We supply car makers and accessory shops, and we need a hand-operated scissor jack to be carried in the car for changing a wheel at the roadside.
It is a low-cost product: unit cost matters more than finish, but it must never let a car down.

1. Volume is 100,000 a year.
2. The lowest jacking point, on a flat tyre, is 130 mm above the ground. The jack must slide under it and lift it to at least 370 mm.
3. The car's weight comes on gradually as its springs extend. The jack must lift 350 kg at 150 mm, 1,000 kg at 250 mm and 2,000 kg from 350 mm up.
4. It must hold its load at any height when the user lets go, with nothing to lock or release.
5. The hand that turns it must need no more than 150 N, and no more than 100 turns from bottom to top. That hand must stay at least 300 mm from the end of the jack.
6. The jacking points are flat steel plates, 60 x 40 mm. The top of the jack must fit within them, must not scratch their paint, and must stay level within 3 degrees as it rises.
7. Lowered, the jack must fit a compartment 510 mm long, 130 mm wide and 130 mm high. The handle stows beside it in a space of 450 x 150 x 40 mm.
8. The whole kit should weigh no more than 3.5 kg.
9. It is used on firm, level ground, with the car chocked. Expect up to 100 lifts in its life, with years in a damp boot between them and no upkeep.
10. The rating and the safety warnings must be on the jack, where the user sees them while placing it.

**Design reasoning**

**What the screw has to pull**

A scissor jack is a diamond of four arms with a screw across it. If the arms stand at an angle a, a load W needs a pull of W / tan a. Full load on a nearly flat diamond is therefore hopeless, and the brief's rising load suits the mechanism.

I start with the height. The lowered stack comes to 115 mm: lower pivots 29 mm above the ground, two arm rises of 19 mm, 30 mm from the upper pivots to the saddle's top, and 18 mm of seat and pad. Arms of 150 mm, raised to 78.4 degrees, would reach 371 mm on paper. Joint play takes about 2 mm of that, so they would miss 370. I also want height in hand, because an inflated spare needs more room than the flat tyre that came off. Arms of 171 mm between holes reach 412 mm at the same angle, or about 410 under load.

With these arms the brief's three loads pull 15.7, 16.7 and 14.8 kN. I size everything for 19 kN and rate the jack at 2,250 kg from 335 mm up: there the arms stand at 49 degrees, and 22.1 kN / 1.15 = 19.2 kN. The same pull lifts about 11 kN at 250 mm and 4 kN at 150 mm.

**Keeping the top level**

One common pin at each end of the diamond would save two rivets, but the saddle could then rock on its pin and the diamond could lean. So each arm gets its own rivet, 42 mm from its partner's, and the heels carry coarse teeth that make left and right turn equally. The teeth on an arm's two walls are half a pitch apart. The same pressing, turned end for end, then meshes with itself, so four arms need only two sets of tools.

The arms are channels of 2 mm S700MC, and the pad seat comes from the same strip. In 2.5 mm S355 the kit would weigh 3.8 kg, 0.3 too much, and the teeth would be weaker. The stronger steel costs more a kilo, but the arms need a fifth less of it. The upper pair is 42 mm wide and its ears sit inside those of the lower pair, which is 46.6 mm wide, with 0.3 mm of play on each side. At the rating each arm carries 22.1 / (2 x sin 49°) = 14.6 kN, or 7.3 kN a wall. That presses an arm's pivot hole at 7,300 / (10.75 x 2) = about 340 MPa, where the steel yields at 700, and the narrow hole in the 3 mm S355 base at 7,300 / (8.75 x 3) = about 280 MPa. The C10C rivet takes the same pressures and is much softer than the arm, so a stronger steel or a thicker rivet has to be worked out before release, and a load test must show that it doesn't dent. Halfway along the arm, the wall's free edge is pressed at about 170 MPa and would buckle at about 350.

The base is a bow-tie pan, 171 x 112 mm. Its waist is narrow, with walls 40 mm high to hold the rivets, and its feet flare for stability. The saddle is a 4 mm inverted U.

**Screw, nut and thrust**

The thread must lift easily and still hold. A single-start Tr14 x 3 has a lead angle of 4.4 degrees, against about 7 degrees of greased friction, so the load cannot turn it back. Two starts would halve the turns, but at 8.7 degrees the car would come down by itself. The full stroke takes 271 mm / 3 = 90 turns. The 10.5 mm core bears 19,200 / 86.6 = 222 MPa in tension, or about 290 together with the thread's twist. I choose 23MnB4, hardened and tempered; at grade 8.8 it yields at 640.

The thread takes 19,200 N x 6.25 mm x tan 11.4° = 24 N m. A plain washer under the screw's head would add nearly as much again: at 16.7 kN, the highest of the three pulls above, the hand would need about 180 N, which is over the limit. So I buy a roller thrust bearing, 81102, with a static rating of 27 kN. A ball bearing of this size bears less than the screw pulls. A sintered seat fits the bearing to the round trunnion, and a thin drawn cup centres and shields it.

Of the pieces that carry the car, the trunnions are the most heavily stressed, because the screw passes through the middle of them. Beside the nut's hole a 25 mm pin keeps about 350 mm³ of section modulus: 9,600 N x 18 mm / 350 = about 500 MPa. I take 18 mm as the lever because the ears press 21 mm out and the thread spreads its pull to both sides of the middle. Tempered 42CrMo4 yields at about 750. A 22 mm pin would keep only 170 mm³ and would yield.

A sleeve crimped on the shank does two jobs. It stops the nut at full height, and it pushes the far trunnion outward when the jack is wound down empty. At the bottom, the saddle comes to rest on the lower arms' teeth.

**A crank that reaches out and packs flat**

A throw of 224 mm brings the hand force down to about 110 N at 19 kN. A rigid crank with that throw would not fit a space 150 mm wide, so the arm swings on a hinge at the end of the shaft. Folded, the crank takes about 400 x 143 x 33 mm. The torque acts across the hinge and does not fold it. The shaft puts the hinge a little over 350 mm from the jack. At 25 N m the 9 mm rod bends at 350 MPa, against 520 for bright drawn S355; 8 mm would reach 497.

The hook sits loosely in a 14.5 mm eye, so the user's other hand has to steady the shaft. The throw is larger than the screw's height above the ground, which is 48 mm lowered and 196 mm raised, so the shaft always has to slope upward, most of all at the start. How comfortable that is needs trying.

**Making 100,000 a year**

This volume pays for dies and moulds. The arms and the pad seat come from progressive dies. Base and saddle are blanked, formed, and pierced afterwards so that the holes line up. Arms, pad seat, base and saddle are dip painted. Rivets are cold headed in C10C. Each pivot rivet has a shoulder that takes the riveting force against the rear wall, so the joint stays free. Trunnions are cut from tempered bar and staked over the ears. The screw is headed and thread rolled; its eye is forged apart and friction welded on, as a rod's end cannot be upset that far. The pad is moulded rubber and the grip moulded polypropylene.

**Putting it together**

One lower arm is riveted into the base; the other slides into mesh and is riveted. Saddle, seat, pad and upper arms make a second group. The ears are nested with the sleeve between them, and the trunnions go in and are staked. The screw, with cup and bearing, goes through the seat, the plain trunnion and the sleeve into the nut. With the arms half raised, the sleeve is crimped at 0.3 mm of end play. Labels and crank come last.

**Check against the brief**

1. Volume: met, with processes that suit it. Cost: not costed.
2. Height: met, 115 mm lowered, under the 130 mm jacking point, and about 410 mm raised, against 370.
3. Loads: to be tested. Screw, trunnions, bearing, arms and pivot holes have margin on paper; the pivot rivets, which may dent, and the saddle's top and the pad, which bend and squash, need a load test. The rivets' steel or thickness and the saddle's thickness have to be worked out first.
4. Holding: met by calculation, 4.4 degrees against 7.
5. Drive: force not shown yet. It is about 110 N with the shaft in line, against 150, but the shaft always slopes, and what the hook loses there has to be worked out. Turns and distance met, at 90 of 100 and just over 350 mm against 300. It takes a second hand on the shaft, and driving at a slope is to be tested.
6. Top: seat and pad fit the 60 x 40 mm plates, at 51 x 35 mm, with the rubber 5.7 mm proud of the steel. That only rubber touches the car under full load is to be tested. Less the 19 mm recess over its rivet, the rubber then bears 22,100 / (51 x 31 - 284) = about 17 MPa, so its hardness and height must be chosen for that. Level: to be tested; I estimate 1.5 degrees of tilt from backlash and play.
7. Stowage: met, at 459.5 x 112 x 115 mm in 510 x 130 x 130, and the folded crank fits its 450 x 150 x 40.
8. Mass: not shown yet, at about 3.46 kg in the model against 3.5. Pressings weigh 1.9, screw and eye 0.5, trunnions 0.4, crank 0.4 and the rest 0.3. I chose a stronger strip over hardening more pieces one by one. That leaves only 40 g for the stronger teeth, crank end and rivets that are still needed, and for grease and paint; strip 2% over its thickness would use it up alone. The sum must be done again with all of these, and weight taken out elsewhere if it passes 3.5.
9. Life and rust: to be tested.
10. Labels: met, with two labels that face up on the upper arms as the jack goes under the car. The rating label reads: "2,250 kg from 335 mm up. 1,000 kg at 250 mm. 350 kg at 150 mm." The warning label reads: "Never get under a car on this jack. Firm, level ground only. Chock the wheels. Nobody in the car. Loosen the wheel nuts before lifting. Don't tug hard at a stuck wheel." Both fit in letters 3 mm high; the model leaves the print off.

Three more weak spots remain. The rating does not hold below 335 mm: 2,250 kg on the closed jack would ask the screw for 197 kN, so the label gives the load for each height. At full height the teeth may begin to yield at about 950 N along the screw, hence level ground and chocks. That is an estimate: 2.5 mm S355 would give 600 N, and 600 x (2 / 2.5) x (700 / 355) = about 950. Even there, a hard tug on a stuck wheel can reach that and bring the car down, so the demand that the jack never let a car down is missed. The side pull that the teeth must bear, and the form and thickness that will bear it, have still to be worked out. The teeth must be made stronger before release, and pass a side-pull test under full load; the model doesn't have these stronger teeth. The crank's flattened end is close to its yield at 25 N m, which is the working torque at the rating, so it must be made thicker or wider. It should still give way before the screw does, which is the right order but also needs a test.

design.py (build123d, millimetres) builds the pieces and their assembly, and ends with product, the parts list, where each made piece names the folder of its shop programs. Its other words: bodies: what moves as one, the first standing still; joins: how the copies of a body hold; joints: a tree, each at 0 in the pose drawn; stops: copies that meet at the end of a range; loops: pins that close a linkage; couples: gears, screws, belts and cables; order: each copy with the way it comes from, and how far; show: about six seconds of the product at work; set: formed after fitting; slack: loose by nature, but captive; beside: lies by the product; carries: the load of its use; yearly: how many are made in a year; spec: the ratings, loads, sizes and flows of such a product; lead: screwed in along its way.

FILE: design.py
"""Scissor car jack, 2,250 kg, 115 to 410 mm, closed, with its folding crank beside it."""
from math import acos, asin, cos, degrees, hypot, pi, radians, sin, tan

from build123d import *


# Linkage
CLOSED_H, RAISED_H = 115, 410
SETTLE = 2  # extra lift, which the joints' play and the pad's studs give up under a car
RATED_N = 2250 * 9.81  # from 335 mm up, with 19 kN in the screw and 110 N on the grip; that pull lifts 11 kN at 250 mm and 4 kN at 150
ARM_L = 171  # rivet to trunnion
PIVOT_X, PIVOT_Z = 21, 29  # base rivets; PIVOT_X is also the pitch radius of the teeth
RISE = 19  # of a closed arm
CLOSED_A = degrees(asin(RISE / ARM_L))
RAISED_A = degrees(asin((RISE + (RAISED_H + SETTLE - CLOSED_H) / 2) / ARM_L))
JOINT_X, JOINT_Z = PIVOT_X + ARM_L * cos(radians(CLOSED_A)), PIVOT_Z + RISE
RAISED_X = PIVOT_X + ARM_L * cos(radians(RAISED_A))
TOP_PIVOT_Z = JOINT_Z + RISE

SHEET, BASE_T, SADDLE_T = 2, 3, 4  # SHEET: arms and pad seat, of a stronger steel than the rest
BEND_R, SADDLE_R = 3.25, 4  # inside radii that these steels bear
SIDE_PLAY = 0.3  # between nested, dip-painted walls
PIN_PLAY = 0.25  # of rivets and trunnions in their painted holes
UPPER_W = 42
LOWER_W = UPPER_W + 2 * (SIDE_PLAY + SHEET)
SADDLE_W = UPPER_W + 2 * (SIDE_PLAY + SADDLE_T)
BASE_W = LOWER_W + 2 * (SIDE_PLAY + BASE_T)

# Arms
ARM_BACK = 20.5  # line of the holes to the outside of the web
WALL_FOOT = ARM_BACK - SHEET - BEND_R  # where the bend runs into the wall
WALL_NECK = 9.5  # height of the free edge behind the teeth
WEB_START, WEB_NOTCH_D = 12, 8
UPPER_WEB_END, LOWER_WEB_END = ARM_L - 13, ARM_L - 17
UPPER_EAR_R, LOWER_EAR_R = 19, 21
RELIEF_W = 3  # at each end of a bend
PANEL_X, PANEL_L, PANEL_W, PANEL_R, PANEL_H = 98, 102, 10, 4, 1.2  # flat top of the embossed panel
TEETH, TEETH_CUT, PRESSURE_A = 8, 3, 25  # a whole wheel's teeth, and those that a wall has
TIP_R, ROOT_R, TIP_FILLET, ROOT_FILLET, BACKLASH = 25.5, 15.8, 1.25, 2, 0.7  # tips so long that both walls are in mesh together
FIRST_TOOTH_A = 160  # on one wall; the other's are half a pitch on, so that an arm meshes with its twin
STUB_R = 22.3  # the last tooth is short, to clear base and saddle at full height
RATING_L, WARNING_L, LABEL_W, LABEL_T, LABEL_END = 73, 95, 29, 0.2, 146

# Base
BASE_L, BASE_H, FOOT_H, RIM_H = 172, 40, 10, 5
WAIST_L, FLARE_A = 72, 39
WAIST_R, FOOT_R, FLOOR_R = 25, 10, 5
CREST_L, CREST_R, FOOT_X = 62, 30, 72  # the wall's level top, and where it has fallen to FOOT_H

# Saddle, seat and pad
SADDLE_L, SADDLE_TOP, SADDLE_CORNER_R = 68, 97, 4
CROWN_L, CROWN_A, CROWN_R = 50, 18, 10  # the flat under the seat; beyond it the top slopes down, which stiffens it
SADDLE_DROP = 12.65  # below its rivets: the closed jack rests here on the lower arms' teeth
SADDLE_PIVOT = SADDLE_TOP - TOP_PIVOT_Z
SADDLE_H = SADDLE_PIVOT + SADDLE_DROP
PAD_L, PAD_W, PAD_CORNER_R = 51, 31, 2
STUD_D, STUD_H, STUD_PITCH, STUD_ROWS = 2.6, 0.8, (7.2, 8.2), (7, 4)
PAD_Z = SADDLE_TOP + SHEET
PAD_H = CLOSED_H - STUD_H - PAD_Z
RECESS_D, RECESS_H = 19, 8
SEAT_W, SEAT_H, SEAT_CHAMFER = PAD_W + 2 * SHEET, 11.5, 4
PAD_HEAD_D, PAD_HEAD_H, PAD_SHOULDER_D, PAD_HOLE = 15, 3, 10, 7  # the pad's rivet
PAD_PLAY, PAD_SQUEEZE = 0.4, 0.4  # round the rivet, and under its head
PAD_SHOULDER_H = PAD_H - RECESS_H - PAD_HEAD_H - PAD_SQUEEZE
PAD_TAIL_D, PAD_TAIL_H = 10.5, 2.5

# Rivets and trunnions
RIVET_HOLE, RIVET_HEAD_D, RIVET_HEAD_H, RIVET_RIM = 11, 13, 3, 0.8
TENON_HOLE, RIVET_TAIL_D, RIVET_TAIL_H = 9, 12.5, 2.5  # the rear wall is riveted against a shoulder, which keeps the side play
HEAD_PLAY = 0.4  # under a rivet's head, so that the shoulder alone seats, whatever the width of the pressing
TRUNNION_D, TRUNNION_OUT, TRUNNION_CHAMFER = 25, 4, 0.6
TRUNNION_HOLE, TRUNNION_L = TRUNNION_D + PIN_PLAY, LOWER_W + 2 * TRUNNION_OUT
STAKE_W, STAKE_IN, STAKE_H, STAKE_OUT = 9, 2.5, 1.4, 1.2  # two nicks in each end's rim push lugs out over the ear
NUT_STAKE_A, PLAIN_STAKE_A = 105, 20
MOUTH_D = 15.5  # of the cross holes, where the screw goes in

# Lead screw: Tr14 x 3 to ISO 2904, rolled on a length that is first reduced to the pitch diameter.
# Its lead angle of 4.4 degrees is under the 7 degrees of greased friction, so it holds the load.
THREAD_D, PITCH, FLANK_A = 14, 3, 15
SCREW_CORE_D, NUT_CORE_D, GROOVE_W, SCREW_CHAMFER = 10.5, 11, 1, 1.5
SCREW_L, SCREW_HEAD_D, SCREW_HEAD_H, UNDERHEAD_R = 428, 24, 4.5, 0.4
SHANK_HOLE = 14.5  # in the plain trunnion, the bearing's seat and the cup
EYE_T, EYE_D, EYE_HOLE, EYE_X, EYE_L, EYE_EDGE, FORGE_DRAFT = 7, 28, 14.5, 14.5, 27, 1.5, 7
EYE_FOOT_D, EYE_FOOT_L = 18, 6  # the eye is forged apart and friction welded on, as the rod's end can't be upset so far

# Thrust stack: a seat that fits the trunnion's round, roller bearing 81102 to ISO 104, and a cup that centres and shields it
BEARING_BORE, BEARING_D, BEARING_H = 15, 28, 9  # rollers, as balls of this size bear less than the screw pulls
RACE_T, RACE_CHAMFER, FIXED_BORE, CAGE_PLAY = 2.75, 0.6, 16, 0.1
CRADLE_H, CRADLE_FLOOR = 8, 2.6  # the bearing's seat, and what is left of it under the trunnion
CUP_D, CUP_H, CUP_T, CUP_R = 29.5, 11.5, 0.5, 1
BEARING_X = TRUNNION_D / 2 + CRADLE_FLOOR
HEAD_X = JOINT_X + BEARING_X + BEARING_H + CUP_T
TIP_X = HEAD_X - SCREW_L

# The stop sleeve is crimped into a ring groove in the shank with the stack closed up. One end pushes the plain trunnion out, the other stops the nut.
SLEEVE_D, SLEEVE_BORE, END_PLAY = 18, 15, 0.3
CRIMP_Z, CRIMP_L, CRIMP_D, CRIMP_BORE = 20, 6, 15.6, 12  # the bead, and the groove that it fills
SLEEVE_L = round(2 * RAISED_X - TRUNNION_D - END_PLAY)
SLEEVE_X = JOINT_X - TRUNNION_D / 2 - END_PLAY - SLEEVE_L
THREAD_L = round(SLEEVE_X - TIP_X + 4 * PITCH)
RING_GROOVE_Z = SLEEVE_X - TIP_X + CRIMP_Z
TURNS = round((SLEEVE_X + JOINT_X - TRUNNION_D / 2) / PITCH, 2)

# Crank: bright drawn S355 rod, which yields at 520 MPa, and at about 650 where it is pressed flat or pinched
ROD_D, ROD_R = 9, 10.5
ROD_TIP, ROD_CHAMFER = 2, 1.5  # the arm's ends, beyond their lugs
SHAFT_L, NECK_R, NECK_A, NECK_L = 351, 20, 28, 16
HOOK_R, HOOK_A, HOOK_L = 14, 167, 19
FLAT_L, FLAT_W, FLAT_T = 32, 1.96 * ROD_D, 0.4 * ROD_D  # the flat runs out to the rod's end
HINGE_X, HINGE_HOLE, HINGE_PLAY = 26, 9.8, 0.6  # HINGE_X: from the shaft's end; the hinge swings loosely, and its lugs pass the torque to the flat's faces
LUG_SPAN, LUG_T, LUG_DENT = 13.5, 3, 2.5  # lugs are pinched from the rod's sides, by a die that straddles the flat
HINGE_LUG_L, GRIP_LUG_L = 3.5, 2
STUB_L = (FLAT_T + HINGE_PLAY) / 2
HINGE_END = STUB_L + HINGE_LUG_L + ROD_TIP
THROW, ARM_LIFT = 224, STUB_L + HINGE_LUG_L + ROD_R
GRIP_D, GRIP_L, GRIP_Y, GRIP_PLAY = 18, 78, 8, 0.3
GRIP_BAND, GRIP_GROOVE, GRIP_CROWN, FLUTES, FLUTE_H = 11, 0.5, 0.3, 24, (0.05, 0.2)  # FLUTE_H: crests and roots, under the bands
GRIP_BORE, GRIP_EYE, GRIP_HOLE, GRIP_END, GRIP_RIBS, GRIP_RIB_T, DRAFT = 13, 9.3, 9.4, 3, 6, 2.2, 0.5  # cored inside
GRIP_STOP = GRIP_Y + GRIP_L + GRIP_PLAY
HANDLE_L = GRIP_STOP + GRIP_LUG_L + ROD_TIP
CRANK_AT, CRANK_TURN, CRANK_TILT, FOLD_A = (196, -65, 7.91), 0.8, (7.13, -0.04, 0), 34.4

UP = (Align.CENTER, Align.CENTER, Align.MIN)


def polar(r, angle):
    return r * cos(radians(angle)), r * sin(radians(angle))


def tooth(tip_r):
    """An involute tooth along X, each flank one arc."""
    base = PIVOT_X * cos(radians(PRESSURE_A))
    unrolled = lambda r: tan(acos(base / r)) - acos(base / r)
    half = lambda r: degrees(pi / 2 / TEETH - BACKLASH / 4 / PIVOT_X + unrolled(PIVOT_X) - unrolled(r))
    flank = [polar(r, half(r)) for r in (base, PIVOT_X, tip_r)]
    with BuildSketch() as sketch:
        with BuildLine():
            Line((0, 0), flank[0])
            ThreePointArc(*flank)
            RadiusArc(flank[2], (tip_r, 0), tip_r)
            mirror(about=Plane.XZ)
        make_face()
        fillet(sketch.vertices().group_by(Axis.X)[-1], TIP_FILLET)
    return sketch.sketch


def arm_wall(ear_r, web_end, side):
    """One wall beyond its bend, the rivet at the origin; side is -1 or 1."""
    with BuildSketch() as wall:
        Circle(ROOT_R)
        with PolarLocations(0, TEETH_CUT, FIRST_TOOTH_A - (side + 1) * 90 / TEETH, -TEETH_CUT * 360 / TEETH):
            add(tooth(TIP_R))
        if side > 0:
            add(tooth(STUB_R), rotation=FIRST_TOOTH_A + 180 / TEETH)
        fillet([v for v in wall.vertices() if abs(v.Y) > 0.01 and abs(hypot(v.X, v.Y) - ROOT_R) < 0.01], ROOT_FILLET)
        split(bisect_by=Plane.XZ.offset(WALL_FOOT), keep=Keep.BOTTOM)
        lean = degrees(asin((ear_r - WALL_NECK) / ARM_L))
        shoulder = Vector(ARM_L, 0) + Vector(polar(ear_r, 90 + lean))
        Polygon((0, -WALL_FOOT), (ARM_L, -WALL_FOOT), (shoulder.X, shoulder.Y), polar(WALL_NECK, 90 + lean), align=None)
        with Locations((ARM_L, 0)):
            Circle(ear_r)
        with Locations(*[(x, -WALL_FOOT - ear_r / 2) for x in (WEB_START - RELIEF_W / 2, web_end + RELIEF_W / 2)]):
            SlotCenterToCenter(ear_r, RELIEF_W, 90, mode=Mode.SUBTRACT)
        Circle(RIVET_HOLE / 2, mode=Mode.SUBTRACT)
        with Locations((ARM_L, 0)):
            Circle(TRUNNION_HOLE / 2, mode=Mode.SUBTRACT)
    return wall.sketch


def channel(width, height):
    """Section of a U that stands on the origin."""
    with BuildSketch() as section:
        with Locations((0, height)):
            RectangleRounded(width, 2 * height, BEND_R + SHEET)
            RectangleRounded(width - 2 * SHEET, 2 * (height - SHEET), BEND_R, mode=Mode.SUBTRACT)
        split(bisect_by=Plane.XZ.offset(-height))
    return section.sketch


def arm(width, ear_r, web_end):
    """A channel along X that opens upward, from its rivet to its trunnion."""
    with BuildPart() as part:
        with BuildSketch(Plane.YZ.offset(WEB_START)):
            with Locations((0, -ARM_BACK)):
                add(channel(width, ARM_BACK - WALL_FOOT + RELIEF_W / 2))
        extrude(amount=web_end - WEB_START)
        with Locations((WEB_START, 0)):
            Hole(WEB_NOTCH_D / 2)
        for side in (-1, 1):
            with BuildSketch(Plane.XZ.offset(-side * width / 2)):
                add(arm_wall(ear_r, web_end, side))
            extrude(amount=SHEET, dir=(0, -side, 0))
    return part.part


def make_upper_arm():
    return arm(UPPER_W, UPPER_EAR_R, UPPER_WEB_END)


def make_lower_arm():
    with BuildPart() as part:
        add(arm(LOWER_W, LOWER_EAR_R, LOWER_WEB_END))
        for depth, mode in ((0, Mode.ADD), (SHEET, Mode.SUBTRACT)):
            with BuildPart(mode=mode):
                with BuildSketch(Plane.XZ.offset(LOWER_W / 2 - depth)):
                    with Locations((PANEL_X, 0)):
                        RectangleRounded(PANEL_L + 2 * PANEL_H, PANEL_W + 2 * PANEL_H, PANEL_R + PANEL_H)
                extrude(amount=PANEL_H, taper=45)
                mirror(about=Plane.XZ)
    return part.part


def base_plan(inset=0):
    """The bow-tie outline of the base, inset from its outside."""
    foot = BASE_W / 2 + (BASE_L - WAIST_L) / 2 * tan(radians(FLARE_A))
    side = [(BASE_L / 2, foot), (WAIST_L / 2, BASE_W / 2), (-WAIST_L / 2, BASE_W / 2), (-BASE_L / 2, foot)]
    with BuildSketch() as plan:
        Polygon(*side, *[(-x, -y) for x, y in side], align=None)
        fillet([v for v in plan.vertices() if abs(v.X) < WAIST_L], WAIST_R)
        fillet([v for v in plan.vertices() if abs(v.Y) > foot - 1], FOOT_R)
        if inset:
            offset(amount=-inset)
    return plan.sketch


def base_form(inset, height):
    """The solid within the base's outer (inset 0) or inner skin."""
    with BuildPart() as form:
        with BuildSketch(Plane.XY.offset(inset)):
            add(base_plan(inset))
        extrude(amount=height - inset)
        fillet(form.edges().group_by(Axis.Z)[0], FLOOR_R + BASE_T - inset)
    return form.part


def rivet_holes(z):
    """The holes for two rivets at this height, wide in the front wall and narrow in the rear."""
    with BuildPart() as holes:
        for size, way in ((RIVET_HOLE, 1), (TENON_HOLE, -1)):
            with BuildSketch(Plane.XZ):
                with Locations((-PIVOT_X, z), (PIVOT_X, z)):
                    Circle(size / 2)
            extrude(amount=way * BASE_W)
    return holes.part


def make_base():
    with BuildPart() as base:
        add(base_form(0, BASE_H + 1))
        add(base_form(BASE_T, BASE_H + 1), mode=Mode.SUBTRACT)
        side = [(BASE_L / 2, -1), (BASE_L / 2, RIM_H), (FOOT_X, FOOT_H), (CREST_L / 2, BASE_H)]
        with BuildSketch(Plane.XZ) as trim:
            Polygon(*side, *[(-x, z) for x, z in reversed(side)], align=None)
            fillet([v for v in trim.vertices() if v.Y > RIM_H + 1], CREST_R)
        extrude(amount=BASE_L, both=True, mode=Mode.INTERSECT)
        add(rivet_holes(PIVOT_Z), mode=Mode.SUBTRACT)
    return base.part


def saddle_form(inset):
    """The solid within the saddle's outer (inset 0) or inner skin, longer and deeper than the saddle."""
    end, top = CROWN_L, 2 * SADDLE_H
    side = [(CROWN_L / 2, 0), (end, (end - CROWN_L / 2) * tan(radians(CROWN_A))), (end, top)]
    with BuildPart() as form:
        with BuildSketch(Plane.XZ) as outline:
            Polygon(*side, *[(-x, z) for x, z in reversed(side)], align=None)
            fillet(outline.vertices().group_by(Axis.Y)[0], CROWN_R)
            if inset:
                offset(amount=-inset)
        extrude(amount=SADDLE_W / 2 - inset, both=True)
        fillet([e for e in form.edges() if abs(e.center().Y) > 1 and e.center().Z < SADDLE_H / 2], SADDLE_R + SADDLE_T - inset)
    return form.part


def make_saddle():
    """Lies on its back, as it leaves the die."""
    with BuildPart() as saddle:
        add(saddle_form(0))
        add(saddle_form(SADDLE_T), mode=Mode.SUBTRACT)
        with BuildSketch(Plane.XZ):
            RectangleRounded(SADDLE_L, 2 * SADDLE_H, SADDLE_CORNER_R)
        extrude(amount=SADDLE_W, both=True, mode=Mode.INTERSECT)
        Hole(PAD_HOLE / 2)
        add(rivet_holes(SADDLE_PIVOT), mode=Mode.SUBTRACT)
    return saddle.part


def make_pad_seat():
    with BuildPart() as seat:
        with BuildSketch(Plane.YZ):
            add(channel(SEAT_W, SEAT_H))
        extrude(amount=PAD_L / 2, both=True)
        chamfer(seat.edges().filter_by(Axis.Y).group_by(Axis.Z)[-1], SEAT_CHAMFER)
        Hole(PAD_HOLE / 2)
    return seat.part


def make_pad():
    with BuildPart() as pad:
        with BuildSketch():
            RectangleRounded(PAD_L, PAD_W, PAD_CORNER_R)
        extrude(amount=PAD_H)
        fillet(pad.edges().group_by(Axis.Z)[-1], STUD_H)
        with BuildSketch(Plane.YZ):
            RectangleRounded(PAD_W, 2 * PAD_H, BEND_R, align=(Align.CENTER, Align.MIN))
        extrude(amount=PAD_L, both=True, mode=Mode.INTERSECT)
        with Locations((0, 0, PAD_H)):
            CounterBoreHole((PAD_SHOULDER_D + PAD_PLAY) / 2, RECESS_D / 2, RECESS_H)
            Hole((PAD_HEAD_D + PAD_PLAY) / 2, RECESS_H + PAD_HEAD_H)
        dome_r = (STUD_D**2 / 4 + STUD_H**2) / (2 * STUD_H)
        spots = [p.position for p in GridLocations(*STUD_PITCH, *STUD_ROWS)]
        with Locations(*[(p.X, p.Y, PAD_H + STUD_H - dome_r) for p in spots if p.length > (RECESS_D + STUD_D) / 2]):
            Sphere(dome_r)
    return pad.part


def turned(*profile):
    """A solid of revolution about Z from (radius, z) or (radius, z, corner radius) points."""
    with BuildPart() as part:
        with BuildSketch(Plane.XZ) as sketch:
            Polygon(*[p[:2] for p in profile], align=None)
            for r, z, corner in (p for p in profile if len(p) == 3):
                fillet(sketch.vertices().sort_by_distance((r, z, 0))[0], corner)
        revolve(axis=Axis.Z)
    return part.part


def make_pad_rivet(tail=0):
    """The shoulder stands on the origin. With a tail length it is the blank, before upsetting."""
    shank, shoulder, head, grip = (PAD_HOLE - PAD_PLAY) / 2, PAD_SHOULDER_D / 2, PAD_HEAD_D / 2, SHEET + SADDLE_T
    end, top = -grip - (tail or PAD_TAIL_H), PAD_SHOULDER_H + PAD_HEAD_H
    foot = [(shank, end)] if tail else [(PAD_TAIL_D / 2, end, 1), (PAD_TAIL_D / 2, -grip), (shank, -grip)]
    return turned((0, end), *foot, (shank, 0), (shoulder, 0), (shoulder, PAD_SHOULDER_H), (head, PAD_SHOULDER_H), (head, top, 0.5), (0, top))


def rivet(width, wall, tail=0):
    """Domed head on the origin, shank down Z; its tenon passes the rear wall. With a tail length it is the blank, before upsetting."""
    grip = width + HEAD_PLAY
    with BuildPart() as part:
        with BuildSketch(Plane.XZ):
            with BuildLine():
                Polyline((0, RIVET_HEAD_H), (0, 0), (RIVET_HEAD_D / 2, 0), (RIVET_HEAD_D / 2, RIVET_RIM))
                TangentArc((0, RIVET_HEAD_H), (RIVET_HEAD_D / 2, RIVET_RIM), tangent=(1, 0))
            make_face()
        revolve(axis=Axis.Z)
        for hole, length in ((RIVET_HOLE, grip - wall), (TENON_HOLE, grip + tail)):
            with Locations((0, 0, -length)):
                Cylinder((hole - PIN_PLAY) / 2, length, align=UP)
        if not tail:
            with Locations((0, 0, -grip - RIVET_TAIL_H)):
                Cylinder(RIVET_TAIL_D / 2, RIVET_TAIL_H, align=UP)
            fillet(part.edges().group_by(Axis.Z)[0], 1)
    return part.part


def make_base_rivet():
    return rivet(BASE_W, BASE_T)


def make_saddle_rivet():
    return rivet(SADDLE_W, SADDLE_T)


def trunnion(hole, stake_angle=None):
    """A pin along Z with a cross hole along X. Without an angle for its lugs it is the blank, before staking."""
    r, end, ear = TRUNNION_D / 2, TRUNNION_L / 2, (LOWER_W + SIDE_PLAY) / 2
    with BuildPart() as pin:
        Cylinder(r, end, align=UP)
        chamfer(pin.edges().group_by(Axis.Z)[-1], TRUNNION_CHAMFER)
        if stake_angle:
            for inner, z, mode in ((r - STAKE_IN, end, Mode.SUBTRACT), (r, ear, Mode.ADD)):
                with BuildSketch(Plane.XY.offset(end - STAKE_H)):
                    Circle(r + STAKE_OUT)
                    Circle(inner, mode=Mode.SUBTRACT)
                    Rectangle(2 * TRUNNION_D, STAKE_W, rotation=stake_angle, mode=Mode.INTERSECT)
                extrude(amount=z - end + STAKE_H, mode=mode)
        mirror(about=Plane.XY)
        with Locations(Plane.YZ.offset(r)):
            CounterSinkHole(hole / 2, MOUTH_D / 2, counter_sink_angle=90)
    return pin.part


def make_nut_trunnion():
    return trunnion(THREAD_D, NUT_STAKE_A)


def make_plain_trunnion():
    return trunnion(SHANK_HOLE, PLAIN_STAKE_A)


def thread_groove():
    """One turn of the screw's groove about Z."""
    root, over = SCREW_CORE_D / 2, THREAD_D / 2 + 0.25
    wide = GROOVE_W / 2 + (over - root) * tan(radians(FLANK_A))
    with BuildPart() as groove:
        with BuildLine():
            path = Helix(PITCH, PITCH, root)
        with BuildSketch(Plane.XZ):
            Polygon((root, -GROOVE_W / 2), (over, -wide), (over, wide), (root, GROOVE_W / 2), align=None)
        sweep(path=path, is_frenet=True)
    return groove.part

def make_lead_screw():
    """Along Z from its tip."""
    r, head, top = THREAD_D / 2, SCREW_HEAD_D / 2, SCREW_L + SCREW_HEAD_H
    with BuildPart() as screw:
        add(turned((0, 0), (r - SCREW_CHAMFER, 0), (r, SCREW_CHAMFER), (r, SCREW_L, UNDERHEAD_R), (head, SCREW_L), (head, top, 0.5), (0, top)))
        with Locations(*[(0, 0, k * PITCH) for k in range(-1, (THREAD_L - 1) // PITCH)]):
            add(thread_groove(), mode=Mode.SUBTRACT)
        with Locations((0, 0, RING_GROOVE_Z)):
            add(ring(CRIMP_BORE, SLEEVE_D, CRIMP_L), mode=Mode.SUBTRACT)
    return screw.part

def make_drive_eye():
    """Along X from its round foot; the dies part on XY."""
    with BuildPart() as eye:
        with BuildSketch() as outline:
            with Locations((EYE_X, 0)):
                Circle(EYE_D / 2)
            Rectangle(EYE_L, 2 * EYE_D, align=(Align.MIN, Align.CENTER), mode=Mode.INTERSECT)
            fillet(outline.vertices().group_by(Axis.X)[-1], EYE_T / 2)
            with Locations((EYE_X, 0)):
                Circle(EYE_HOLE / 2, mode=Mode.SUBTRACT)
        extrude(amount=EYE_T / 2, taper=FORGE_DRAFT)
        fillet(eye.edges().group_by(Axis.Z)[-1], EYE_EDGE)
        mirror(about=Plane.XY)
        with Locations(Plane.YZ):
            add(turned((0, 0), (EYE_FOOT_D / 2, 0), (EYE_FOOT_D / 2, EYE_EDGE, EYE_EDGE), (EYE_T / 3, EYE_FOOT_L), (0, EYE_FOOT_L)))
    return eye.part


def ring(bore, outside, height):
    with BuildPart() as part:
        Cylinder(outside / 2, height, align=UP)
        Hole(bore / 2)
    return part.part


def make_bearing_seat():
    """The bearing stands on the origin, the trunnion lies below it along Y."""
    with BuildPart() as seat:
        with Locations((0, 0, -CRADLE_H)):
            add(ring(SHANK_HOLE, BEARING_D, CRADLE_H))
        with Locations(Plane.XZ.shift_origin((0, 0, -BEARING_X))):
            Hole(TRUNNION_D / 2)
    return seat.part


def cup_form(inset, height):
    """The solid within the cup's outer (inset 0) or inner skin."""
    r = CUP_D / 2 - inset
    return turned((0, inset), (r, inset, CUP_R + CUP_T - inset), (r, height), (0, height))


def make_bearing_cup():
    with BuildPart() as cup:
        add(cup_form(0, CUP_H))
        add(cup_form(CUP_T, CUP_H), mode=Mode.SUBTRACT)
        Hole(SHANK_HOLE / 2)
    return cup.part


def make_bearing_cage():
    """The fixed race with the cage on it; the rollers are not drawn."""
    with BuildPart() as part:
        add(ring(FIXED_BORE, BEARING_D, RACE_T))
        with Locations((0, 0, RACE_T)):
            add(ring(BEARING_BORE + CAGE_PLAY, BEARING_D - CAGE_PLAY, BEARING_H - 2 * RACE_T))
    return part.part


def make_bearing_race():
    with BuildPart() as race:
        with Locations((0, 0, BEARING_H - RACE_T)):
            add(ring(BEARING_BORE, BEARING_D, RACE_T))
        chamfer(race.edges().group_by(Axis.Z)[-1], RACE_CHAMFER)
    return race.part


def make_stop_sleeve():
    """Along Z from the end that meets the nut."""
    start, end = CRIMP_Z, CRIMP_Z + CRIMP_L
    outside = [(SLEEVE_D, start - 1), (CRIMP_D, start + 1), (CRIMP_D, end - 1), (SLEEVE_D, end + 1)]
    inside = [(SLEEVE_BORE, start - 1), (THREAD_D, start), (CRIMP_BORE, start), (CRIMP_BORE, end), (THREAD_D, end), (SLEEVE_BORE, end + 1)]
    side = lambda plain, bead: [(size / 2, z) for size, z in ((plain, 0), *bead, (plain, SLEEVE_L))]
    return turned(*side(SLEEVE_D, outside), *reversed(side(SLEEVE_BORE, inside)))


def label(length):
    """Blank: the print is left off."""
    with BuildPart() as part:
        with BuildSketch():
            RectangleRounded(length, LABEL_W, 1, align=(Align.MAX, Align.CENTER))
        extrude(amount=LABEL_T)
    return part.part


def make_rating_label():
    return label(RATING_L)


def make_warning_label():
    return label(WARNING_L)


def make_crank_shaft():
    """Along X, the hinge hole on the origin."""
    flat_x = HINGE_X - FLAT_L
    round_x = flat_x - 1.2 * ROD_D
    with BuildPart() as shaft:
        with BuildLine() as path:
            leg = Line((round_x, 0), (HINGE_X - SHAFT_L, 0))
            for radius, angle, length in ((NECK_R, -NECK_A, NECK_L), (HOOK_R, HOOK_A, HOOK_L)):
                bend = JernArc(leg @ 1, leg % 1, radius, angle)
                leg = Line(bend @ 1, bend @ 1 + (bend % 1) * length)
        with BuildSketch(Plane.YZ.offset(round_x)):
            Circle(ROD_D / 2)
        sweep(path=path.line)
        with BuildSketch(Plane.YZ.offset(round_x)):
            Circle(ROD_D / 2)
        with BuildSketch(Plane.YZ.offset(flat_x)):
            Rectangle(FLAT_W, FLAT_T)
        loft()
        with Locations((flat_x, 0)):
            Box(FLAT_L, FLAT_W, FLAT_T, align=(Align.MIN, Align.CENTER, Align.CENTER))
        Hole(HINGE_HOLE / 2)
    return shaft.part


def make_crank_arm(pinched=True):
    """The hinge is Z. Not pinched, it is the blank."""
    stops = ((Plane.XY.offset(STUB_L), HINGE_LUG_L), (Plane.XY.offset(-STUB_L - HINGE_LUG_L), HINGE_LUG_L),
             (Plane((-THROW, GRIP_STOP, ARM_LIFT), x_dir=(0, 0, 1), z_dir=(0, 1, 0)), GRIP_LUG_L))
    with BuildPart() as part:
        with BuildLine() as path:
            FilletPolyline((0, 0, -HINGE_END), (0, 0, ARM_LIFT), (-THROW, 0, ARM_LIFT), (-THROW, HANDLE_L, ARM_LIFT), radius=ROD_R)
        with BuildSketch(Plane.XY.offset(-HINGE_END)):
            Circle(ROD_D / 2)
        sweep(path=path.line)
        chamfer(part.faces().filter_by(GeomType.PLANE).edges(), ROD_CHAMFER)
        for plane, length in stops if pinched else ():
            with BuildSketch(plane):
                Rectangle(LUG_SPAN, LUG_SPAN)
                Rectangle(ROD_D - 2 * LUG_DENT, LUG_SPAN, mode=Mode.SUBTRACT)
            extrude(amount=length, mode=Mode.SUBTRACT)
            with BuildSketch(plane):
                Rectangle(LUG_SPAN, LUG_T)
            extrude(amount=length)
    return part.part


def grip_core():
    """The room inside the grip: a drafted bore with ribs that run on the rod."""
    depth = GRIP_L - GRIP_END
    with BuildPart() as core:
        for z in (0, depth):
            grow = (depth - z) * tan(radians(DRAFT))
            with BuildSketch(Plane.XY.offset(z)):
                Circle(GRIP_BORE / 2 + grow)
                with PolarLocations(GRIP_HOLE / 2 + grow, GRIP_RIBS):
                    Rectangle(GRIP_BORE, GRIP_RIB_T - 2 * grow, align=(Align.MIN, Align.CENTER), mode=Mode.SUBTRACT)
        loft(ruled=True)
        with Locations((0, 0, depth)):
            Cylinder(GRIP_EYE / 2, GRIP_END, align=UP)
    return core.part


def grip_outside():
    with BuildPart() as grip:
        add(turned((0, 0), (GRIP_D / 2, 0, 1), (GRIP_D / 2, GRIP_L - GRIP_CROWN, 1), (0, GRIP_L)))
        with BuildSketch(Plane.XY.offset(GRIP_BAND)):
            Circle(GRIP_D)
            Polygon(*[polar(GRIP_D / 2 - FLUTE_H[k % 2], k * 180 / FLUTES) for k in range(2 * FLUTES)], align=None, mode=Mode.SUBTRACT)
        extrude(amount=GRIP_L - 2 * GRIP_BAND, mode=Mode.SUBTRACT)
        with Locations((0, 0, GRIP_BAND), (0, 0, GRIP_L - GRIP_BAND)):
            Torus(GRIP_D / 2 + GRIP_GROOVE, 2 * GRIP_GROOVE, mode=Mode.SUBTRACT)
    return grip.part


def make_grip():
    with BuildPart() as grip:
        add(grip_outside())
        add(grip_core(), mode=Mode.SUBTRACT)
    return grip.part


# Places
LOWER = [Rot(0, 0, turn) * Pos(PIVOT_X, 0, PIVOT_Z) * Rot(0, -CLOSED_A, 0) for turn in (180, 0)]  # nut side, eye side
UPPER = [Pos(0, 0, 2 * JOINT_Z) * Rot(180, 0, 0) * place for place in LOWER]
ON_WEB = Pos(LABEL_END, 0, -ARM_BACK - LABEL_T)
FRONT, ALONG = Rot(90, 0, 0), Rot(0, 90, 0)  # Z toward the front, and Z along the screw
BEARING_AT = Pos(JOINT_X + BEARING_X, 0, JOINT_Z) * ALONG
CRANK = Pos(CRANK_AT) * Rot(0, 0, CRANK_TURN) * Rot(*CRANK_TILT)
CRANK_ARM = CRANK * Rot(0, 0, FOLD_A)
GRIP = CRANK_ARM * Pos(-THROW, GRIP_Y, ARM_LIFT) * Rot(-90, 0, 0)

if __name__ == "__main__":
    lower_arm, upper_arm = make_lower_arm(), make_upper_arm()
    base_rivet, saddle_rivet = make_base_rivet(), make_saddle_rivet()
    assembly = Compound(children=[
        Location() * make_base(),  # Base-1
        *[place * lower_arm for place in LOWER],  # Lower arm
        *[place * upper_arm for place in UPPER],  # Upper arm
        UPPER[0] * ON_WEB * make_rating_label(),  # Rating label-1
        UPPER[1] * ON_WEB * make_warning_label(),  # Warning label-1
        *[Pos(x, -BASE_W / 2 - HEAD_PLAY, PIVOT_Z) * FRONT * base_rivet for x in (-PIVOT_X, PIVOT_X)],  # Base rivet
        *[Pos(x, -SADDLE_W / 2 - HEAD_PLAY, TOP_PIVOT_Z) * FRONT * saddle_rivet for x in (-PIVOT_X, PIVOT_X)],  # Saddle rivet
        Pos(0, 0, SADDLE_TOP) * Rot(0, 180, 0) * make_saddle(),  # Saddle-1
        Pos(0, 0, SADDLE_TOP) * make_pad_seat(),  # Pad seat-1
        Pos(0, 0, PAD_Z) * make_pad(),  # Pad-1
        Pos(0, 0, PAD_Z) * make_pad_rivet(),  # Pad rivet-1
        Pos(-JOINT_X, 0, JOINT_Z) * FRONT * make_nut_trunnion(),  # Nut trunnion-1
        Pos(JOINT_X, 0, JOINT_Z) * FRONT * make_plain_trunnion(),  # Plain trunnion-1
        Pos(TIP_X, 0, JOINT_Z) * ALONG * make_lead_screw(),  # Lead screw-1
        Pos(HEAD_X + SCREW_HEAD_H, 0, JOINT_Z) * FRONT * make_drive_eye(),  # Drive eye-1
        BEARING_AT * make_bearing_seat(),  # Bearing seat-1
        BEARING_AT * make_bearing_cage(),  # Bearing cage-1
        BEARING_AT * make_bearing_race(),  # Bearing race-1
        Pos(HEAD_X, 0, JOINT_Z) * Rot(0, -90, 0) * make_bearing_cup(),  # Bearing cup-1
        Pos(SLEEVE_X, 0, JOINT_Z) * ALONG * make_stop_sleeve(),  # Stop sleeve-1
        CRANK * make_crank_shaft(),  # Crank shaft-1
        CRANK_ARM * make_crank_arm(),  # Crank arm-1
        GRIP * make_grip(),  # Grip-1
    ])

X, Y, Z = [1, 0, 0], [0, 1, 0], [0, 0, 1]
NUT_AT, PLAIN_AT = [-JOINT_X, 0, JOINT_Z], [JOINT_X, 0, JOINT_Z]
PRESSING = {"material": "structural steel S355", "finish": "black paint"}
STRONG_PRESSING = {**PRESSING, "material": "high-strength steel S700MC"}
LABEL = {"material": "PVC", "finish": "#f2e50f plastic"}
RIVET = {"material": "cold-heading steel C10C", "finish": "blackened steel", "set": True}  # zinc plated, and passivated black
TRUNNION = {"material": "alloy steel 42CrMo4", "finish": "zinc steel", "set": True}  # bright bar, sold tempered to 30 HRC
SPINDLE = {"material": "bolt steel 23MnB4", "finish": "blackened steel"}
THREAD = {"d": THREAD_D, "pitch": PITCH}
BEARING = {"bought": "cylindrical roller thrust bearing 81102, 15 x 28 x 9, static rating 27 kN", "material": "bearing steel 100Cr6", "finish": "blackened steel"}

product = {
    "name": "Scissor car jack",
    "yearly": 100000,
    "pieces": {
        "Base": {"folder": "base", **PRESSING},
        "Lower arm": {"folder": "lower_arm", **STRONG_PRESSING},
        "Upper arm": {"folder": "upper_arm", **STRONG_PRESSING},
        "Saddle": {"folder": "saddle", **PRESSING},
        "Pad seat": {"folder": "pad_seat", **STRONG_PRESSING},
        "Pad": {"folder": "pad", "material": "rubber NR", "finish": "black rubber"},
        "Rating label": {"folder": "rating_label", **LABEL},
        "Warning label": {"folder": "warning_label", **LABEL},
        "Base rivet": {"folder": "base_rivet", **RIVET},
        "Saddle rivet": {"folder": "saddle_rivet", **RIVET},
        "Pad rivet": {"folder": "pad_rivet", **RIVET},
        "Nut trunnion": {"folder": "nut_trunnion", **TRUNNION, "threads": [{**THREAD, "male": False, "from": [-TRUNNION_D / 2, 0, 0], "to": [TRUNNION_D / 2, 0, 0]}]},
        "Plain trunnion": {"folder": "plain_trunnion", **TRUNNION},
        "Lead screw": {"folder": "lead_screw", **SPINDLE, "threads": [{**THREAD, "male": True, "from": [0, 0, 0], "to": [0, 0, THREAD_L]}]},
        "Drive eye": {"folder": "drive_eye", **SPINDLE},
        "Bearing seat": {"folder": "bearing_seat", "material": "sintered steel", "finish": "blackened steel"},
        "Bearing cup": {"folder": "bearing_cup", "material": "steel DC01", "finish": "blackened steel"},
        "Bearing cage": {**BEARING, "grams": 15},
        "Bearing race": {**BEARING, "grams": 9},
        "Stop sleeve": {"folder": "stop_sleeve", "material": "mild steel S235", "finish": "blackened steel", "set": True},
        "Crank shaft": {"folder": "crank_shaft", "material": "structural steel S355", "finish": "black paint"},
        "Crank arm": {"folder": "crank_arm", "material": "structural steel S355", "finish": "black paint", "set": True},
        "Grip": {"folder": "grip", "material": "PP", "finish": "#f5dc0a plastic"},
    },
    "bodies": {
        "base": ["Base-1", "Base rivet-1", "Base rivet-2"],
        "lower left": ["Lower arm-1"],
        "lower right": ["Lower arm-2"],
        "upper left": ["Upper arm-1", "Rating label-1"],
        "upper right": ["Upper arm-2", "Warning label-1"],
        "saddle": ["Saddle-1", "Saddle rivet-1", "Saddle rivet-2", "Pad seat-1", "Pad-1", "Pad rivet-1"],
        "nut": ["Nut trunnion-1"],
        "screw": ["Lead screw-1", "Drive eye-1", "Bearing cup-1", "Bearing race-1", "Stop sleeve-1"],
        "thrust": ["Plain trunnion-1", "Bearing seat-1", "Bearing cage-1"],
        "crank arm": ["Crank arm-1"],
        "grip": ["Grip-1"],
    },
    "joins": [
        *[[f"Base rivet-{n}", "Base-1", "stake"] for n in (1, 2)],
        *[[f"Saddle rivet-{n}", "Saddle-1", "stake"] for n in (1, 2)],
        ["Rating label-1", "Upper arm-1", "glue"],
        ["Warning label-1", "Upper arm-2", "glue"],
        ["Pad rivet-1", "Pad seat-1", "stake"],  # the rivet's shoulder clamps the seat; only the saddle lies under its upset tail
        ["Pad rivet-1", "Saddle-1", "stake"],
        ["Drive eye-1", "Lead screw-1", "weld"],  # friction welded over the whole foot, centred by the chucks; then hardened and tempered as one
        ["Stop sleeve-1", "Lead screw-1", "crimp"],
    ],
    "joints": [
        {"name": "lower left", "type": "hinge", "on": "base", "moves": "lower left", "at": [-PIVOT_X, 0, PIVOT_Z], "axis": Y},
        {"name": "lower right", "type": "hinge", "on": "base", "moves": "lower right", "at": [PIVOT_X, 0, PIVOT_Z], "axis": Y},
        {"name": "upper left", "type": "hinge", "on": "lower left", "moves": "upper left", "at": NUT_AT, "axis": Y},
        {"name": "saddle", "type": "hinge", "on": "upper left", "moves": "saddle", "at": [-PIVOT_X, 0, TOP_PIVOT_Z], "axis": Y},
        {"name": "upper right", "type": "hinge", "on": "saddle", "moves": "upper right", "at": [PIVOT_X, 0, TOP_PIVOT_Z], "axis": Y},
        {"name": "nut", "type": "hinge", "on": "lower left", "moves": "nut", "at": NUT_AT, "axis": Y},
        {"name": "screw", "type": "screw", "on": "nut", "moves": "screw", "at": NUT_AT, "axis": [-1, 0, 0], "pitch": PITCH, "range": [0, 360 * TURNS]},
        {"name": "thrust", "type": "hinge", "on": "lower right", "moves": "thrust", "at": PLAIN_AT, "axis": Y},
        {"name": "fold", "type": "hinge", "on": "base", "moves": "crank arm", "at": CRANK.position, "axis": Plane(CRANK).z_dir, "slack": True},
        {"name": "grip", "type": "hinge", "on": "crank arm", "moves": "grip", "at": GRIP.position, "axis": Plane(GRIP).z_dir},
    ],
    "loops": [
        {"between": ["upper right", "thrust"], "at": PLAIN_AT, "axis": Y},
        {"between": ["screw", "thrust"], "at": PLAIN_AT, "axis": X},  # the shank in its trunnion
        {"between": ["screw", "thrust"], "at": BEARING_AT.position, "axis": X},  # and in the thrust bearing
    ],
    "couples": [
        {"follows": "lower right", "drive": "lower left", "ratio": -1, "between": ["Lower arm-2", "Lower arm-1"]},
        {"follows": "upper right", "drive": "saddle", "ratio": 1, "between": ["Upper arm-2", "Upper arm-1"]},
    ],
    "stops": [
        {"joint": "screw", "at": 0, "between": ["Saddle-1", "Lower arm-2"]},  # and on the other lower arm; the stop sleeve takes the screw's push
        {"joint": "screw", "at": 360 * TURNS, "between": ["Stop sleeve-1", "Nut trunnion-1"]},
    ],
    "order": [  # thread, bearing and pivots are greased as they go in; the grease is not drawn
        {"put": ["Base-1"]},
        {"put": ["Lower arm-1"], "from": Z, "travel": 50},
        {"put": ["Base rivet-1"], "from": [0, -1, 0], "travel": 70},
        {"put": ["Lower arm-2"], "from": X, "travel": 120},  # slides along the base into mesh
        {"put": ["Base rivet-2"], "from": [0, -1, 0], "travel": 70},
        {"put": ["Stop sleeve-1"], "from": Z, "travel": 40},  # in the works, sleeve and spindle go in with the arms half raised
        {"group": "top", "steps": [
            {"put": ["Saddle-1"]},
            {"put": ["Pad seat-1"], "from": Z, "travel": 20},
            {"put": ["Pad-1"], "from": Z, "travel": 20},
            {"put": ["Pad rivet-1"], "from": Z, "travel": 40},
            {"put": ["Upper arm-1"], "from": [-1, 0, 0], "travel": 50},
            {"put": ["Upper arm-2"], "from": X, "travel": 50},
            {"put": ["Saddle rivet-1", "Saddle rivet-2"], "from": [0, -1, 0], "travel": 70}]},
        {"put": ["@top"], "from": Z, "travel": 60},
        {"put": ["Nut trunnion-1", "Plain trunnion-1"], "from": [0, -1, 0], "travel": 70},
        {"put": ["Bearing seat-1"], "from": X, "travel": 20},
        {"group": "spindle", "steps": [
            {"put": ["Lead screw-1"]},
            {"put": ["Drive eye-1"], "from": X, "travel": 20},
            *[{"put": put, "from": [-1, 0, 0], "travel": SCREW_L + 10}
              for put in (["Bearing cup-1"], ["Bearing race-1", "Bearing cage-1"])]]},
        {"put": ["@spindle"], "from": X, "travel": SCREW_L + 10, "lead": PITCH, "at": NUT_AT},
        {"put": ["Rating label-1", "Warning label-1"], "from": Z, "travel": 20},
        {"group": "crank", "steps": [
            {"put": ["Crank shaft-1"]},
            {"put": ["Crank arm-1"], "from": Plane(CRANK).z_dir, "travel": 20},
            {"put": ["Grip-1"], "from": Plane(GRIP).z_dir, "travel": 90}]},
        {"put": ["@crank"], "from": Z, "travel": 40},
    ],
    "beside": ["Crank shaft-1", "Crank arm-1", "Grip-1"],
    "carries": [{"on": ["Pad-1"], "newtons": RATED_N}],
    "spec": {"size": [None, None, CLOSED_H], "grams": 3460, "loads": [{"joint": "screw", "newton_metres": 25}]},
    "show": [
        {"move": {"screw": 3 * 360}, "seconds": 1.5, "steady": True},
        {"move": {"screw": 360 * TURNS}, "seconds": 3},
        {"move": {"screw": 0}, "seconds": 2.5},
    ],
}
